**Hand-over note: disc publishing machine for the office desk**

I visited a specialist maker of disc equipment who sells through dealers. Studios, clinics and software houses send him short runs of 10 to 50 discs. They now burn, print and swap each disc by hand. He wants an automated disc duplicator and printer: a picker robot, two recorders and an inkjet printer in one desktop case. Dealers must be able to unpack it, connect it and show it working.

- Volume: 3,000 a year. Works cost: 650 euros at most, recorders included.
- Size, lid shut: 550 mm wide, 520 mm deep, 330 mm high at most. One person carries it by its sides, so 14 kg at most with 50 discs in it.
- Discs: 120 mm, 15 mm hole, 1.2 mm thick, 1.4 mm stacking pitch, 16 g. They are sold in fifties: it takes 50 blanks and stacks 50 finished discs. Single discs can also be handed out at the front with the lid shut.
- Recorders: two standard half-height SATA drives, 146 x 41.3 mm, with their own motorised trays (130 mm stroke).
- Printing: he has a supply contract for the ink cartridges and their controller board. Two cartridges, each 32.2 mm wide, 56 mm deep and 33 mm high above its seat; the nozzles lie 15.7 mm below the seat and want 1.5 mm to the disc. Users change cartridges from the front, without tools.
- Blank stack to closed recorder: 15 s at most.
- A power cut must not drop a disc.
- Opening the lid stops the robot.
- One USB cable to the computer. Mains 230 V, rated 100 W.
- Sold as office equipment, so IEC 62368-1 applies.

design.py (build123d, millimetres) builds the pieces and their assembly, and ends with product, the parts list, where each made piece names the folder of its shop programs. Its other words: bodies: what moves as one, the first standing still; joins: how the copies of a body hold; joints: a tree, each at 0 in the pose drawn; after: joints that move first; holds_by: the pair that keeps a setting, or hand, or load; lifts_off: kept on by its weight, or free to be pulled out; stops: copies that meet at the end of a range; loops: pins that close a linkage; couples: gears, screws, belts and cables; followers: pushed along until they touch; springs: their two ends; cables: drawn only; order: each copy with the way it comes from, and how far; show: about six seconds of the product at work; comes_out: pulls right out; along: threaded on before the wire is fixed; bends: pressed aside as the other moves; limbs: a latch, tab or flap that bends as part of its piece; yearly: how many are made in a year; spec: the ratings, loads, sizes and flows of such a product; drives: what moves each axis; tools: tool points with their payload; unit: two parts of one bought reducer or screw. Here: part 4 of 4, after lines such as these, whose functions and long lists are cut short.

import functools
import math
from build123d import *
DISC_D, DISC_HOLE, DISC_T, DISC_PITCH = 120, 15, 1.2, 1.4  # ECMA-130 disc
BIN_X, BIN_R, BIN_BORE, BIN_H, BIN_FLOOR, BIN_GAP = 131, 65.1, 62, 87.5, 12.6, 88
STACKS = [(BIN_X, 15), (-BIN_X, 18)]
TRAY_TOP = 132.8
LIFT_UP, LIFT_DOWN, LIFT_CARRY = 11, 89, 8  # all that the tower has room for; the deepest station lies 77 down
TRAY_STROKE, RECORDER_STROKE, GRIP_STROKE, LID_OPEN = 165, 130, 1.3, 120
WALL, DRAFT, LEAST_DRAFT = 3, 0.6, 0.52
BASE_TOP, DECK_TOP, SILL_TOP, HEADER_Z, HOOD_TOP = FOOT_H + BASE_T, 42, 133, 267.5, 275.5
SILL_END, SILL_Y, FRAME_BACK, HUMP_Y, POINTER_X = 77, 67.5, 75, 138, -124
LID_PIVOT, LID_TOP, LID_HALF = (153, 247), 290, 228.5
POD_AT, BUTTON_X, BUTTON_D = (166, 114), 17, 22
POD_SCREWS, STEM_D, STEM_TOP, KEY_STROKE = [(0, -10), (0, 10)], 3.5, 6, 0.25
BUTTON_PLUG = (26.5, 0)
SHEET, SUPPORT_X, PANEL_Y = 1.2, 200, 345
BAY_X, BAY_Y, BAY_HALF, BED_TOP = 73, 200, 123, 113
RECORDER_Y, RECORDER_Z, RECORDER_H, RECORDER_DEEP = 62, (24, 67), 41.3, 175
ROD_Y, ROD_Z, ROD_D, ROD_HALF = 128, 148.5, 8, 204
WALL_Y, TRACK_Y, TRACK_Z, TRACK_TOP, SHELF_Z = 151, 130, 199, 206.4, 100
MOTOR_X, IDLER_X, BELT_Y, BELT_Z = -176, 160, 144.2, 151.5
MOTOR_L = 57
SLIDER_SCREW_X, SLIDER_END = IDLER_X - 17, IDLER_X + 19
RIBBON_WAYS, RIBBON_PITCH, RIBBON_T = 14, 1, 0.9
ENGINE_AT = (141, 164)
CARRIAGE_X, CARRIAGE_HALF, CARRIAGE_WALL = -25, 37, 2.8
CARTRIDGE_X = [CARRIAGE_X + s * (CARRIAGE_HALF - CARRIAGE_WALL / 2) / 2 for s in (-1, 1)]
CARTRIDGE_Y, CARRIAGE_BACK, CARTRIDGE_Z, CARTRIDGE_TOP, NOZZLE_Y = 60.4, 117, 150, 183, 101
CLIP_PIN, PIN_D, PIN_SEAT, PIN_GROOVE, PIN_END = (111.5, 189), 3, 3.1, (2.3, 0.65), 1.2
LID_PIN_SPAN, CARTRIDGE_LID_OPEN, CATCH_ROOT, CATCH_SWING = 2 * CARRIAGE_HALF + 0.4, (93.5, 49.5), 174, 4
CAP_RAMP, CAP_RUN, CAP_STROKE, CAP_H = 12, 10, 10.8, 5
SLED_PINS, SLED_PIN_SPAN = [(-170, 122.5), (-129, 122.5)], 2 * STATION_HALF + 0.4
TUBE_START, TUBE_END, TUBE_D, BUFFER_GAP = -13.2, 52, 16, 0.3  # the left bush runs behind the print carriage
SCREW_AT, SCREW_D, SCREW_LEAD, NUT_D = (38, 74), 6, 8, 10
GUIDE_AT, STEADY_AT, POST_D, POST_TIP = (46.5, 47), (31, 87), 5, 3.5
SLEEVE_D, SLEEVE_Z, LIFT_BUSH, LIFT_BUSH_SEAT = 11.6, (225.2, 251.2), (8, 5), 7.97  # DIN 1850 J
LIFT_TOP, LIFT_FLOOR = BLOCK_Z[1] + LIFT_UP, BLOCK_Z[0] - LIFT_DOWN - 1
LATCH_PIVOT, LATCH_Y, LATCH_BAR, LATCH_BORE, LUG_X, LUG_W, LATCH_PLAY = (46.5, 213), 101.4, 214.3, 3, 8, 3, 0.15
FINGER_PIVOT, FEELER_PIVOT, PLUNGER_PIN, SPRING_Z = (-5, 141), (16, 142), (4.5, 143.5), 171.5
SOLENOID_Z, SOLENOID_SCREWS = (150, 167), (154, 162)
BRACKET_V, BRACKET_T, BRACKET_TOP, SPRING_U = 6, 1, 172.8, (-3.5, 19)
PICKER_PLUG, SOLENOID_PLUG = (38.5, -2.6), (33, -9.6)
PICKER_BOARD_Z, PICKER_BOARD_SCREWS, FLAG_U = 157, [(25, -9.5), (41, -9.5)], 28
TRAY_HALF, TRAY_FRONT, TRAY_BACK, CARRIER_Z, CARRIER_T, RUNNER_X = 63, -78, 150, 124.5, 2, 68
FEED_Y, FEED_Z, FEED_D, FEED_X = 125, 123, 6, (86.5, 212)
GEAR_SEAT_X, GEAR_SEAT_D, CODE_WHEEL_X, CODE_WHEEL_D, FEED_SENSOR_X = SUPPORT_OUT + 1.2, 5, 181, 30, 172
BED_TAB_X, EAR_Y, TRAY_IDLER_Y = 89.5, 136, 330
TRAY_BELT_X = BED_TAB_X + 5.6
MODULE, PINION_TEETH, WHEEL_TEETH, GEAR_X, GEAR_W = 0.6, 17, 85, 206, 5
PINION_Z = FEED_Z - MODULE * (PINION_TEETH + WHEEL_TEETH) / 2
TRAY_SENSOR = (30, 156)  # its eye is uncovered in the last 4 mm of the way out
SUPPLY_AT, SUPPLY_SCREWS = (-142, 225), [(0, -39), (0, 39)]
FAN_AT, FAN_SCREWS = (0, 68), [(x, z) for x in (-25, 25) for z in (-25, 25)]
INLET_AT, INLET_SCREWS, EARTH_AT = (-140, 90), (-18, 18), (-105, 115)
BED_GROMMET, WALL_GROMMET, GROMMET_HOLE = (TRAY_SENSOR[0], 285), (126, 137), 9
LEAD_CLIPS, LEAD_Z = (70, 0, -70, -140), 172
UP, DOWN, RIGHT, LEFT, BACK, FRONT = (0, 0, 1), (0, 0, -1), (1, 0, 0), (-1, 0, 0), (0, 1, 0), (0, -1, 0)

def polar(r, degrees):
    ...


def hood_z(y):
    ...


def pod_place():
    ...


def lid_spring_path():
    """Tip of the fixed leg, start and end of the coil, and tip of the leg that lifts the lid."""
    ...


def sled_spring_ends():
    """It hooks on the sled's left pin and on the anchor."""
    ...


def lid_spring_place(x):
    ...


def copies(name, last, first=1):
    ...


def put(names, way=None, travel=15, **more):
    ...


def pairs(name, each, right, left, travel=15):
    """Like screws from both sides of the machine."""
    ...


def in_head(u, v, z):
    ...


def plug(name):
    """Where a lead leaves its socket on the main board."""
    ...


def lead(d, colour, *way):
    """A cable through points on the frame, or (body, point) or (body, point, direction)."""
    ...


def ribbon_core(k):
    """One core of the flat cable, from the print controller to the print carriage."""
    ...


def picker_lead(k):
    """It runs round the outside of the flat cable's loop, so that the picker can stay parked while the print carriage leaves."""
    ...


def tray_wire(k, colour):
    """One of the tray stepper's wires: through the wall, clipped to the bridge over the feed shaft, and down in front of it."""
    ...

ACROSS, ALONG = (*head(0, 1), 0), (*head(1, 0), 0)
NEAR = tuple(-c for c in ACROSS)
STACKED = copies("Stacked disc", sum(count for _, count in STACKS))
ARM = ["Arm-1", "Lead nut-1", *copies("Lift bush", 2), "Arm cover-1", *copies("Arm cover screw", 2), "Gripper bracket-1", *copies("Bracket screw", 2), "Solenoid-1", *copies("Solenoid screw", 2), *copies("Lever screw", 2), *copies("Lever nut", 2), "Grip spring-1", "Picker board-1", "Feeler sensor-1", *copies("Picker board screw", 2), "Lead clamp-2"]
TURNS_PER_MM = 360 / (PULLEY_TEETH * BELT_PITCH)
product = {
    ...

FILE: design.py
    "bodies": {
        "frame": [],
        "lid": ["Lid-1", "Lid magnet-1"],
        **{f"button {k}": [f"Button-{k}", f"Switch stem-{k}"] for k in (1, 2)},
        "carriage": ["Print carriage-1", *copies("Rod bush", 2), "Track shoe-1", *copies("Shoe screw", 2), "Carriage board-1", *copies("Carriage board screw", 2), *copies("Cartridge contacts", 2), "Strip sensor-1", "Cable socket-1", "Lid pin-1", *copies("Lid clip", 2),
                     *copies("Side spring", 2), *copies("Spring screw", 2), *copies("Lid spring", 2)],
        **{f"cartridge {k}": [f"Cartridge-{k}"] for k in (1, 2)},
        **{f"cartridge lid {k}": [f"Cartridge lid-{k}", f"Lid pad-{k}"] for k in (1, 2)},
        "cap sled": ["Cap sled-1", *copies("Nozzle cap", 2), *copies("Sled pin", 2), *copies("Sled clip", 4)],
        "carriage rotor": ["Carriage rotor-1", "Motor pulley-1"],
        "carriage idler": ["Idler-2"],
        "picker": ["Tower-1", "Tower cover-1", *copies("Tower cover screw", 3), *copies("Rod bush", 4, 3), "Lift frame-1", *copies("Tower screw", 2), "Guide post-1", "Steady post-1", "Screw bush-1", "Lift stepper-1", *copies("Lift motor screw", 2), "Lift sensor-1", "Sensor screw-2", "Latch screw-1", "Latch nut-1", "Lead clamp-1", "Lead clamp-3"],
        "latch": ["Latch-1"],
        "lift rotor": ["Lead screw-1"],
        "arm": [*ARM, "Disc-1"],
        "plunger": ["Plunger-1", "Drive pin-1"],
        "finger": ["Finger-1"],
        "feeler": ["Feeler-1"],
        "tray": ["Tray carrier-1", "Print tray-1", *copies("Tray nut", 4), *copies("Tray screw", 4), "Side spring-3", "Spring screw-3"],
        "feed shaft": ["Feed shaft-1", "Feed clip-1", "Feed pulley-1", "Feed gear-1", "Code wheel-1"],
        "tray rotor": ["Stepper rotor-1", "Pinion-1"],
        "tray idler": ["Idler-1"],
        "lower tray": ["Recorder tray-1"],
        "upper tray": ["Recorder tray-2"],
    },
    "joins": [
        *[[foot, "Base-1", "glue"] for foot in copies("Foot", 4)],
        *[[s, "Base-1", "press"] for s in copies("Board standoff", 6)],
        *[[s, "Cross frame-1", "press"] for s in copies("Strip standoff", 2) + copies("Engine standoff", 4)],
        ["Lid magnet-1", "Lid-1", "glue"], *[[f"Lid pad-{k}", f"Cartridge lid-{k}", "glue"] for k in (1, 2)], *[[clip, "Cross frame-1", "glue"] for clip in copies("Cable clip", 5)],
        *[[f"Button-{k}", f"Switch stem-{k}", "press"] for k in (1, 2)], ["Idler nut-1", "Idler slider-1", "press"], *[[nut, "Tray carrier-1", "press"] for nut in copies("Tray nut", 4)],
        ["Cable clamp-1", "Cross frame-1", "glue"], ["Ink pad-1", "Service station-1", "glue"], ["Wiper-1", "Service station-1", "press"],
        *[[clamp, piece, "glue"] for clamp, piece in zip(copies("Lead clamp", 3), ("Tower cover-1", "Arm-1", "Lift frame-1"))],
        ["Cable socket-1", "Carriage board-1", "solder"], ["Cable socket-2", "Print controller-1", "solder"],
        ["Feed bush-1", "Tray bed-1", "press"], ["Feed bush-2", "Right support-1", "press"], ["Screw bush-1", "Lift frame-1", "press"],
        ["Feed pulley-1", "Feed shaft-1", "press"], ["Feed gear-1", "Feed shaft-1", "press"], ["Pinion-1", "Stepper rotor-1", "press"], ["Motor pulley-1", "Carriage rotor-1", "press"],
        ["Code wheel-1", "Feed shaft-1", "press"], *[[part, "Arm-1", "press"] for part in ["Lead nut-1", *copies("Lift bush", 2)]], ["Drive pin-1", "Plunger-1", "press"],
        *[[bush, "Print carriage-1" if k < 2 else "Tower-1", "press"] for k, bush in enumerate(copies("Rod bush", 4))],
        *[[cap, "Cap sled-1", "press"] for cap in copies("Nozzle cap", 2)],
        *[[f"Recorder bridge-{k}", f"Recorder-{k}", "press"] for k in (1, 2)],  # plugged in, on the SATA contacts
        *[[part, "Carriage board-1", "solder"] for part in copies("Cartridge contacts", 2) + ["Strip sensor-1"]],
        *[[part, "Button board-1", "solder"] for part in copies("Button switch", 2)], ["Feeler sensor-1", "Picker board-1", "solder"],
        *[[cup, "Deck-1", "rests"] for cup in copies("Bin", 2)],
        *[[disc, {0: "Bin-1", STACKS[0][1]: "Bin-2"}.get(k, STACKED[k - 1]), "rests"] for k, disc in enumerate(STACKED)],
    ],
    "joints": [
        {"name": "carriage", "type": "slide", "on": "frame", "moves": "carriage", "at": [CARRIAGE_X, ROD_Y, ROD_Z], "axis": RIGHT, "range": [-BIN_X, BIN_X], "after": {"lift": LIFT_CARRY}},
        {"name": "park", "type": "slide", "on": "carriage", "moves": "picker", "at": [SCREW_AT[0], ROD_Y, ROD_Z], "axis": RIGHT, "range": [-BUFFER_GAP, 2 * BIN_X], "after": {"lift": LIFT_UP, "carriage": -BIN_X}, "holds_by": ["Latch-1", "Track shoe-1"]},
        {"name": "lift", "type": "slide", "on": "picker", "moves": "arm", "at": [*GUIDE_AT, sum(SLEEVE_Z) / 2], "axis": UP, "range": [-LIFT_DOWN, LIFT_UP], "after": {"tray": TRAY_STROKE}},
        {"name": "grip", "type": "slide", "on": "arm", "moves": "plunger", "at": in_head(PLUNGER_PIN[0], 0, SOLENOID_Z[0]), "axis": UP, "range": [0, GRIP_STROKE]},
        {"name": "finger", "type": "hinge", "on": "arm", "moves": "finger", "at": in_head(FINGER_PIVOT[0], 0, FINGER_PIVOT[1]), "axis": NEAR, "range": [0, 8]},  # without a disc it swings 7 degrees further out, onto the solenoid's frame
        {"name": "feeler", "type": "hinge", "on": "arm", "moves": "feeler", "at": in_head(FEELER_PIVOT[0], 0, FEELER_PIVOT[1]), "axis": NEAR, "range": [0, 14], "holds_by": "load"},  # without a disc it drops to -12 degrees
        *[{"name": f"cartridge lid {k}", "type": "hinge", "on": "carriage", "moves": f"cartridge lid {k}", "at": [x, *CLIP_PIN], "axis": LEFT, "range": [0, swing], "after": {f"catch {k}": CATCH_SWING}, "holds_by": [f"Cartridge lid-{k}", "Print carriage-1"]}
          for k, x, swing in zip((1, 2), CARTRIDGE_X, CARTRIDGE_LID_OPEN)],
        *[{"name": f"cartridge {k}", "type": "slide", "on": "carriage", "moves": f"cartridge {k}", "at": [x, NOZZLE_Y, CARTRIDGE_Z], "axis": FRONT, "range": [0, 60], "comes_out": True, "lifts_off": True,
           "after": {"lift": LIFT_UP, "carriage": POINTER_X - CARRIAGE_X, "park": BIN_X - POINTER_X + CARRIAGE_X, f"cartridge lid {k}": swing}} for k, x, swing in zip((1, 2), CARTRIDGE_X, CARTRIDGE_LID_OPEN)],
        {"name": "cap sled", "type": "slide", "on": "frame", "moves": "cap sled", "at": [SLED_PINS[0][0], NOZZLE_Y, SLED_PINS[0][1]], "axis": [-polar(1, CAP_RAMP)[0], 0, polar(1, CAP_RAMP)[1]], "range": [0, CAP_STROKE]},
        {"name": "latch", "type": "hinge", "on": "picker", "moves": "latch", "at": [LATCH_PIVOT[0], LATCH_Y, LATCH_PIVOT[1]], "axis": BACK, "range": [0, 11]},
        {"name": "tray", "type": "slide", "on": "frame", "moves": "tray", "at": [0, 120, CARRIER_Z], "axis": BACK, "range": [0, TRAY_STROKE], "after": {"lift": LIFT_CARRY}},
        *[{"name": name, "type": "slide", "on": "frame", "moves": name, "at": [0, RECORDER_Y + 60, z + 30], "axis": FRONT, "range": [0, RECORDER_STROKE]} for name, z in zip(("lower tray", "upper tray"), RECORDER_Z)],
        {"name": "lid", "type": "hinge", "on": "frame", "moves": "lid", "at": [0, *LID_PIVOT], "axis": RIGHT, "range": [0, LID_OPEN], "holds_by": "hand"},
        *[{"name": f"button {k}", "type": "slide", "on": "frame", "moves": f"button {k}", "at": list((pod_place() * Pos(x, 0, 0)).position), "axis": [0, *polar(1, DRAFT - 90)], "range": [0, KEY_STROKE], "holds_by": [f"Button switch-{k}", f"Switch stem-{k}"]}
          for k, x in ((1, BUTTON_X), (2, -BUTTON_X))],
        {"name": "carriage rotor", "type": "hinge", "on": "frame", "moves": "carriage rotor", "at": [MOTOR_X, WALL_Y, BELT_Z], "axis": BACK},
        {"name": "carriage idler", "type": "hinge", "on": "frame", "moves": "carriage idler", "at": [IDLER_X, BELT_Y, BELT_Z], "axis": BACK},
        {"name": "lift rotor", "type": "hinge", "on": "picker", "moves": "lift rotor", "at": [*SCREW_AT, LIFT_TOP], "axis": UP},
        {"name": "feed shaft", "type": "hinge", "on": "frame", "moves": "feed shaft", "at": [150, FEED_Y, FEED_Z], "axis": LEFT},
        {"name": "tray rotor", "type": "hinge", "on": "frame", "moves": "tray rotor", "at": [SUPPORT_X, FEED_Y, PINION_Z], "axis": LEFT},
        {"name": "tray idler", "type": "hinge", "on": "frame", "moves": "tray idler", "at": [TRAY_BELT_X, TRAY_IDLER_Y, FEED_Z], "axis": LEFT},
    ],
    "stops": [
        {"joint": "carriage", "at": -BIN_X, "between": ["Rod bush-1", "Rod clip-2"]}, {"joint": "carriage", "at": BIN_X, "between": ["Rod bush-4", "Rod clip-3"]},
        {"joint": "park", "at": -BUFFER_GAP, "between": ["Rod bush-3", "Rod bush-2"]}, {"joint": "park", "at": 2 * BIN_X, "between": ["Rod bush-4", "Rod clip-3"]},
        {"joint": "lift", "at": LIFT_UP, "between": ["Arm-1", "Lift frame-1"]}, {"joint": "lift", "at": -LIFT_DOWN, "between": ["Lead nut-1", "Screw bush-1"]},
        {"joint": "tray", "at": 0, "between": ["Print tray-1", "Tray bed-1"]}, {"joint": "tray", "at": TRAY_STROKE, "between": ["Print tray-1", "Tray bed-1"]},
        {"joint": "grip", "at": GRIP_STROKE, "between": ["Plunger-1", "Solenoid-1"]},
        *[{"joint": "cap sled", "at": end, "between": ["Sled pin-1", "Service station-1"]} for end in (0, CAP_STROKE)],
        *[{"joint": f"cartridge {k}", "at": 0, "between": [f"Cartridge-{k}", "Print carriage-1"]} for k in (1, 2)],
        {"joint": "latch", "at": 0, "between": ["Latch-1", "Tower cover-1"]},
        {"joint": "lid", "at": 0, "between": ["Lid-1", "Rear cover-1"]}, {"joint": "lid", "at": LID_OPEN, "between": ["Lid-1", "Deck-1"]},
    ],
    "loops": [{"between": ["finger", "plunger"], "type": "slot", "at": in_head(PLUNGER_PIN[0], 0, PLUNGER_PIN[1]), "axis": NEAR, "along": ALONG}],
    "limbs": [{"name": f"catch {k}", "of": f"Cartridge lid-{k}", "box": [[-18, CARTRIDGE_Y - 4, CARTRIDGE_Z - 6], [18, CARTRIDGE_Y + 2, CATCH_ROOT]], "at": [0, CARTRIDGE_Y - 1, CATCH_ROOT], "axis": LEFT, "range": [0, CATCH_SWING]} for k in (1, 2)],
    "bends": [["Wiper-1", cartridge] for cartridge in copies("Cartridge", 2)],
    "couples": [
        {"follows": "carriage rotor", "drive": "carriage", "ratio": TURNS_PER_MM, "between": ["Motor pulley-1", "Print carriage-1"], "belt": "Carriage belt-1"},
        {"follows": "carriage idler", "drive": "carriage rotor", "between": ["Idler-2", "Motor pulley-1"], "belt": "Carriage belt-1"},
        {"follows": "lift rotor", "drive": "lift", "ratio": -360 / SCREW_LEAD, "between": ["Lead screw-1", "Lead nut-1"], "unit": True},
        {"follows": "feed shaft", "drive": "tray", "ratio": TURNS_PER_MM, "between": ["Feed pulley-1", "Print tray-1"], "belt": "Tray belt-1"},
        {"follows": "tray idler", "drive": "feed shaft", "between": ["Idler-1", "Feed pulley-1"], "belt": "Tray belt-1"},
        {"follows": "tray rotor", "drive": "feed shaft", "ratio": -WHEEL_TEETH / PINION_TEETH, "between": ["Pinion-1", "Feed gear-1"]},
    ],
    "followers": [{"joint": "latch", "between": ["Latch-1", "Arm-1"], "toward": -1}, {"joint": "cap sled", "between": ["Cap sled-1", "Cartridge-1"], "toward": -1}],
    "springs": [{"copy": "Grip spring-1", "from": ["finger", in_head(SPRING_U[0], 0, SPRING_Z)], "to": ["arm", in_head(SPRING_U[1], 0, SPRING_Z)]},
                {"copy": "Sled spring-1", "from": ["cap sled", sled_spring_ends()[0]], "to": ["frame", sled_spring_ends()[1]]},
                *[{"copy": f"Lid spring-{k}", **{end: [body, list((lid_spring_place(x) * Pos(lid_spring_path()[tip])).position)] for end, body, tip in (("from", "carriage", 0), ("to", f"cartridge lid {k}", 3))}} for k, x in enumerate(CARTRIDGE_X, 1)],
                {"copy": "Belt spring-1", "from": ["frame", [SLIDER_END, WALL_Y - 6, BELT_Z - 8]], "to": ["frame", [SUPPORT_X, WALL_Y - 6, BELT_Z - 8]]}],
    "drives": [
        {"joint": "carriage", "by": ["Carriage motor-1", "Carriage rotor-1"], "rated": 7.5, "peak": 12, "speed": 500},
        {"joint": "lift", "by": ["Lift stepper-1", "Lead screw-1"], "rated": 8, "peak": 14, "speed": 80},
        {"joint": "grip", "by": ["Solenoid-1", "Plunger-1"], "rated": 4, "peak": 6, "speed": 30},
        {"joint": "tray", "by": ["Stepper-1", "Stepper rotor-1"], "rated": 8, "peak": 22, "speed": 120},
        *[{"joint": name, "by": [f"Recorder-{k}", f"Recorder tray-{k}"], "rated": 2, "peak": 4, "speed": 100} for k, name in ((1, "lower tray"), (2, "upper tray"))],
    ],
    "tools": [{"on": "Arm-1", "at": [0, 0, TRAY_TOP], "payload_kg": 0.018}],
    # Mains 100-240 V: fused inlet, live and neutral to the supply on insulated receptacles; earth to the panel's own stud and to the supply.
    # 24 V 4.5 A, supply to main board through its 5 A fuse; 4.2 A with all at once: carriage motor (DRV8871, limited to 2 A), lift and tray steppers (A4988, chopped to 0.5 A a phase: 1.8 W in the can,
    #   under 0.3 A each from the rail, and off at rest), print controller and fan (1.04 A, on a 1.5 A PTC), converter (0.12 A) and solenoid (MOSFET, 0.42 A, on a 0.14 A PTC that trips if it stays on).
    # 12 V 2 A and 5 V 3 A, supply to both recorders through their bridges. 5 V 0.5 A, from the main board's converter: controller, USB hub, sensors and button board.
    # The print controller alone servos the carriage, feeds the tray and fires the heads: the engine lead carries its lines to the bridge and the tray's driver, and the serial line by which the main board's controller asks for moves.
    # Flat cable, print controller to print carriage: cartridges and strip sensor. The feed sensor has a lead to the print controller; the tray's stepper and home sensor have leads to the main board.
    # Picker lead, from the main board: lift stepper, lift sensor, solenoid and feeler sensor. To couple, the carriage runs to the right end and so pushes the picker against its clip, wherever it stood.
    # Its five fine-stranded cores to the arm roll in a loop in the tower; they are shut into their two clamps with the arm at half lift, before the tower cover goes on.
    # The machine has no stop button. When the lid opens, the Hall sensor on the button board disables the stepper drivers, and the print controller stops the carriage.
    "cables": [
        *[ribbon_core(k) for k in range(RIBBON_WAYS)],
        *[picker_lead(k) for k in range(6)],
        *[lead(2, colour, ("frame", (INLET_AT[0] + x, PANEL_Y - 22.8, INLET_AT[1] + z), FRONT), (INLET_AT[0] + x, 310, 70), ("frame", (SUPPLY_AT[0] + 1.5 * x - 15, 310, BASE_TOP + 18), DOWN)) for colour, x, z in (("brown", -7, 0), ("blue", 7, 0), ("green", 0, 6))],
        lead(2, "green", ("frame", (INLET_AT[0], PANEL_Y - 22.8, INLET_AT[1] + 10), FRONT), ("frame", (INLET_AT[0], 313, 108), UP), ("frame", (INLET_AT[0] + 4, 326, 116), BACK), ("frame", (EARTH_AT[0] - 13, PANEL_Y - 5.3, EARTH_AT[1]), RIGHT)),
        lead(4, "black", ("frame", (SUPPLY_AT[0] + 30, 310, BASE_TOP + 18), UP), (-92, 322, 48), (-70, 332, 26), (0, 336, 22), (70, 332, 30), (104, 333, 52), [*plug("supply")[:2], DOWN]),
        *[lead(3, "yellow", ("frame", (SUPPLY_AT[0] + 20 + 3 * k, 308, BASE_TOP + 18), UP), (SUPPLY_AT[0] + 22 + 3 * k, 308, 57), (-105, 294, 66 + 6 * k), (-73, 268 - 10 * k, 62 + 10 * k), ("frame", (2, 244, z + 14), RIGHT)) for k, z in enumerate(RECORDER_Z)],
        *[lead(3, "grey", plug(name), (90, 268 - 12 * k, 52 + 22 * k), ("frame", (58, 244, z + 14), LEFT)) for k, (name, z) in enumerate(zip(("lower", "upper"), RECORDER_Z))],
        lead(3, "red", plug("carriage"), (150, 200, 110), (112, 190, 152), (92, 176, 169), *[("frame", (x + s, WALL_Y + SHEET + 2.2, LEAD_Z), LEFT) for x in LEAD_CLIPS for s in (4, -4)],
             ("frame", (-154, 170, LEAD_Z), BACK), ("frame", (-153, 212, 160), BACK), ("frame", (MOTOR_X + 10, WALL_Y + SHEET + MOTOR_L, BELT_Z), FRONT)),
        *[tray_wire(k, colour) for k, colour in enumerate(("blue", "white", "black", "red"))],
        lead(2, "grey", ("frame", (CODE_WHEEL_X, WALL_Y - 5, FEED_Z - 4), DOWN), ("frame", (CODE_WHEEL_X - 1, WALL_Y + 1, SHELF_Z - 3), BACK), ("frame", (CODE_WHEEL_X - 3, WALL_Y + 24, 125), UP), ("frame", (ENGINE_AT[0] + 34, WALL_Y + 19, 142), FRONT)),
        lead(5, "black", plug("engine"), (176, 250, 105), ("frame", (ENGINE_AT[0] + 28, WALL_Y + 19, 144), FRONT)),
        lead(3, "black", plug("buttons"), (190, 205, 120), (191, 178, 196), (193, 160, 206), (195, 142, 207), (196, 134, 209), (196, 122, 222), (194, 115, 250), ("frame", (POD_AT[0] + BUTTON_PLUG[0], POD_AT[1], hood_z(POD_AT[1]) - 4.6), UP)),
        lead(2, "red", plug("fan"), (92, 328, 58), ("frame", (FAN_AT[0] + 30, PANEL_Y - 8, FAN_AT[1] + 10), LEFT)),
        lead(2, "black", plug("home"), (92, 244, 66), (73, 250, 84), (42, 283, 98), ("frame", (*BED_GROMMET, BED_TOP), UP), (TRAY_SENSOR[0], 270, BED_TOP + 5), ("frame", (TRAY_SENSOR[0], TRAY_SENSOR[1] + 9, BED_TOP + 2), FRONT)),
        lead(1, "red", ("arm", in_head(*SOLENOID_PLUG, PICKER_BOARD_Z + 2), UP), ("arm", in_head(24, -5, 168)), ("arm", in_head(PLUNGER_PIN[0] + 7, -3, 163), tuple(-c for c in ALONG))),
    ],
    "order": [
        put("Base-1"), put(copies("Board standoff", 6), DOWN), put(copies("Foot", 4), DOWN),
        put(copies("Bay wall", 2), UP), put(copies("Bay screw", 6), DOWN),
        *[put([f"Recorder-{k}", f"Recorder tray-{k}"], FRONT, 180) for k in (1, 2)], *pairs("Recorder screw", 4, RIGHT, LEFT), put(copies("Recorder bridge", 2), BACK),
        {"group": "bed", "steps": [put("Tray bed-1"), put("Feed bush-1", RIGHT), put("Tray sensor-1", UP), put("Sensor screw-1", UP), put("Grommet-1", UP), put("Idler-1", RIGHT), put("Idler screw-1", RIGHT), put("Tension nut-1", LEFT)]},
        put("@bed", UP), put(copies("Rail", 2), FRONT, 260), put(copies("Rail screw", 6), UP),
        {"group": "carrier", "steps": [put("Tray carrier-1"), put(copies("Tray nut", 4), DOWN)]},
        {"group": "print tray", "steps": [put("Print tray-1"), put("Side spring-3", RIGHT, 8), put("Spring screw-3", RIGHT, 8)]},
        put("@carrier", FRONT, 100), put("@print tray", UP), put(copies("Tray screw", 4), UP),
        put("Power supply-1", UP), put(copies("Supply screw", 2), DOWN), put("Main board-1", UP), put(copies("Board screw", 6), UP),
        {"group": "right end", "steps": [put("Right support-1"), put("Feed bush-2", RIGHT), put(["Stepper-1", "Stepper rotor-1"], LEFT), put(copies("Tray motor screw", 2), RIGHT), put(copies("Tray motor nut", 2), LEFT, 20), put("Pinion-1", RIGHT)]},
        {"group": "feed", "steps": [put("Feed shaft-1"), put("Feed pulley-1", LEFT, 25), put("Code wheel-1", RIGHT, 35), put("Feed clip-1", DOWN)]},
        put("@feed", RIGHT), put("Tray belt-1", in_place="wound"),
        {"group": "slider", "steps": [put("Idler slider-1"), put("Idler nut-1", BACK)]},
        {"group": "sled", "steps": [put("Cap sled-1"), put(copies("Nozzle cap", 2), UP)]},
        {"group": "station", "steps": [
            put("Service station-1"), put("Ink pad-1", UP, 30), put("Wiper-1", UP), put("Sled pin-3", FRONT, 35), put("Sled spring-1", UP, 25), put("@sled", UP), put(copies("Sled pin", 2), FRONT, 35), put(copies("Sled clip", 6), UP, 5)]},
        {"group": "engine", "steps": [
            put("Cross frame-1"), put(copies("Strip standoff", 2), BACK), put("Grommet-2", FRONT), put("Cable clamp-1", FRONT), put(copies("Cable clip", 4), BACK), put("Cable clip-5", UP), put("Feed sensor-1", FRONT), put("Sensor screw-3", FRONT),
            put(copies("Engine standoff", 4), FRONT), put("Print controller-1", BACK), put("Cable socket-2", BACK), put(copies("Engine screw", 4), BACK),
            put(["Carriage motor-1", "Carriage rotor-1"], BACK), put(copies("Motor screw", 2), FRONT), put("Motor pulley-1", FRONT), put("@slider", FRONT), put("Slider screw-1", FRONT), put("Idler-2", FRONT), put("Idler screw-2", FRONT),
            put("@station", FRONT, 40), put(copies("Station screw", 2), DOWN), put("Left support-1", LEFT, 30), put(copies("Wall screw", 4, 3), LEFT)]},
        put("@engine", UP, 160), put("Pivot rod-1", RIGHT, 20), put("@right end", RIGHT, 30), *pairs("Support screw", 3, RIGHT, LEFT), put(copies("Wall screw", 2), RIGHT), put("Feed gear-1", RIGHT), put("Belt spring-1", FRONT),
        {"group": "carriage board", "steps": [put("Carriage board-1"), put(copies("Cartridge contacts", 2), FRONT), put(["Strip sensor-1", "Cable socket-1"], BACK)]},
        {"group": "print carriage", "steps": [
            put("Print carriage-1"), put("Rod bush-1", LEFT), put("Rod bush-2", RIGHT), put("@carriage board", BACK, 30), put(copies("Carriage board screw", 2), BACK),
            *[put(f"{name}-{k}", way) for k, way in ((1, LEFT), (2, RIGHT)) for name in ("Side spring", "Spring screw")], put(copies("Lid spring", 2), FRONT)]},
        *[{"group": f"cartridge lid {k}", "steps": [put(f"Cartridge lid-{k}"), put(f"Lid pad-{k}", DOWN)]} for k in (1, 2)],

        {"group": "gripper", "steps": [
            put("Gripper bracket-1"), put(["Solenoid-1", "Plunger-1"], NEAR), put(copies("Solenoid screw", 2), ACROSS), put("Finger-1", path=[[-8 * c for c in ALONG], [15 * c for c in NEAR]]), put("Drive pin-1", NEAR),
            put("Feeler-1", NEAR), put(copies("Lever screw", 2), NEAR), put(copies("Lever nut", 2), ACROSS), put("Grip spring-1", NEAR)]},
        {"group": "picker board", "steps": [put("Picker board-1"), put("Feeler sensor-1", DOWN)]},
        {"group": "arm", "steps": [put("Arm-1"), put("Lift bush-1", DOWN), put("Lift bush-2", UP), put("Lead nut-1", UP), put("@gripper", UP, 110), put(copies("Bracket screw", 2), UP), put("@picker board", UP, 90), put(copies("Picker board screw", 2), UP), put("Arm cover-1", UP, 60), put(copies("Arm cover screw", 2), UP), put("Lead clamp-2", LEFT)]},
        {"group": "lift", "steps": [
            put("Lift frame-1"), put("Screw bush-1", UP), put("Lead clamp-3", DOWN), put("@arm", LEFT, 60), put(["Guide post-1", "Steady post-1"], UP, 135), put(["Lift stepper-1", "Lead screw-1"], UP, 135), put(copies("Lift motor screw", 2), UP),
            put("Lift sensor-1", UP), put("Sensor screw-2", UP), put("Latch-1", BACK), put("Latch screw-1", BACK), put("Latch nut-1", path=[[0, -4, 0], [-40, 0, 0]])]},
        {"group": "tower cover", "steps": [put("Tower cover-1"), put("Lead clamp-1", RIGHT)]},
        {"group": "picker", "steps": [put("Tower-1"), put("Rod bush-3", LEFT), put("Rod bush-4", RIGHT), put("@lift", LEFT, 60), put(copies("Tower screw", 2), RIGHT), put("@tower cover", path=[[-2.8, 0, 0], [0, 0, -4.5], [-40, 0, 0]]), put(copies("Tower cover screw", 3), LEFT)]},
        put("@print carriage", FRONT, 120), put(copies("Cartridge", 2), FRONT, 60), *[put(f"@cartridge lid {k}", path=[[0, -3, 0], [0, 0, 50]]) for k in (1, 2)], put("Lid pin-1", LEFT, 80), put(copies("Lid clip", 2), FRONT),
        put("Track shoe-1", UP), put(copies("Shoe screw", 2), UP), put("@picker", path=[[0, 0, 5], [34, 0, 0], [0, -30, 0], [0, 0, 140]]),
        put("Guide rod-1", LEFT, 420), put(copies("Rod clip", 4), FRONT), put("Carriage belt-1", in_place="wound"), put("Encoder strip-1", in_place="threaded"), put(copies("Strip screw", 2), FRONT),
        put("Deck-1", FRONT, 200), put("Chute-1", UP, 40), put(copies("Deck screw", 8), DOWN),
        {"group": "button board", "steps": [put("Button board-1"), *[put([f"Button switch-{k}", f"Switch stem-{k}"], UP) for k in (1, 2)]]},
        {"group": "hood", "steps": [put("Front frame-1"), put("Button pod-1", UP), put(copies("Button", 2), DOWN), put("@button board", DOWN), put(copies("Pod screw", 2), DOWN)]},
        put("@hood", path=[[0, 0, 4], [0, -300, 0]]), put(copies("Frame screw", 2), BACK),
        put("Right side cover-1", RIGHT, 40), put("Left side cover-1", LEFT, 40), put(copies("Ledge screw", 6), DOWN), *[put(copies("Side screw", k + 1, k), path=[[x, 0, 0], [0, 0, 150]]) for k, x in ((1, -30), (3, 30))],
        {"group": "panel", "steps": [put("Rear panel-1"), put("Fan-1", FRONT), put(copies("Fan screw", 4), BACK, 30), put(copies("Fan nut", 4), FRONT), put("Mains inlet-1", BACK, 30), put(copies("Inlet screw", 2) + ["Earth stud-1"], BACK),
                                     put(copies("Inlet nut", 2), FRONT), *[put(name, FRONT) for name in ("Earth washer-1", "Earth nut-1", "Earth terminal-1", "Earth nut-2")]]},
        put("@panel", BACK, 40), put(copies("Panel screw", 4), BACK), put("Rear cover-1", UP, 110), put(copies("Cover screw", 4), UP),
        {"group": "lid", "steps": [put("Lid-1"), put("Lid magnet-1", (0, *polar(1, 270 - LID_OPEN)))]},
        put("@lid", UP, 100), *pairs("Lid pivot", 1, RIGHT, LEFT, 30),
        put(copies("Bin", 2), UP, 100), *[put(disc, UP, 90) for disc in STACKED], put("Disc-1", path=[[0, 0, 2], [0, -150, 0]], aside={copy: [0, 0, LIFT_CARRY] for copy in ARM + ["Plunger-1", "Drive pin-1", "Finger-1", "Feeler-1"]}),
    ],
    "show": [
        {"move": {"lift": LIFT_CARRY}, "seconds": 0.4},
        {"move": {"tray": TRAY_STROKE}, "seconds": 0.9},
        {"move": {"lower tray": RECORDER_STROKE}, "seconds": 0.7},
        {"move": {"lift": RECORDER_Z[0] + 32 - TRAY_TOP}, "seconds": 0.8},
        {"move": {"lift": LIFT_CARRY}, "seconds": 0.8},
        {"move": {"lower tray": 0, "carriage": -BIN_X}, "seconds": 0.7},
        {"move": {"lift": DECK_TOP + BIN_FLOOR + DISC_PITCH * (STACKS[1][1] + 3) - TRAY_TOP}, "seconds": 0.6},
        {"move": {"grip": GRIP_STROKE}, "seconds": 0.2},
        {"move": {"grip": 0}, "seconds": 0.2},
        {"move": {"lift": LIFT_CARRY, "upper tray": RECORDER_STROKE}, "seconds": 0.6},
        {"move": {"carriage": BIN_X, "upper tray": 0}, "seconds": 0.9},
    ],
    "spec": {"grams": 11600 + 16 * (len(STACKED) + 1), "size": [480, None, None], "volts": 230, "watts": 100,
             "loads": [{"joint": "carriage", "newtons": 28}, {"joint": "lift", "newtons": 14}, {"joint": "tray", "newtons": 22}]},
}
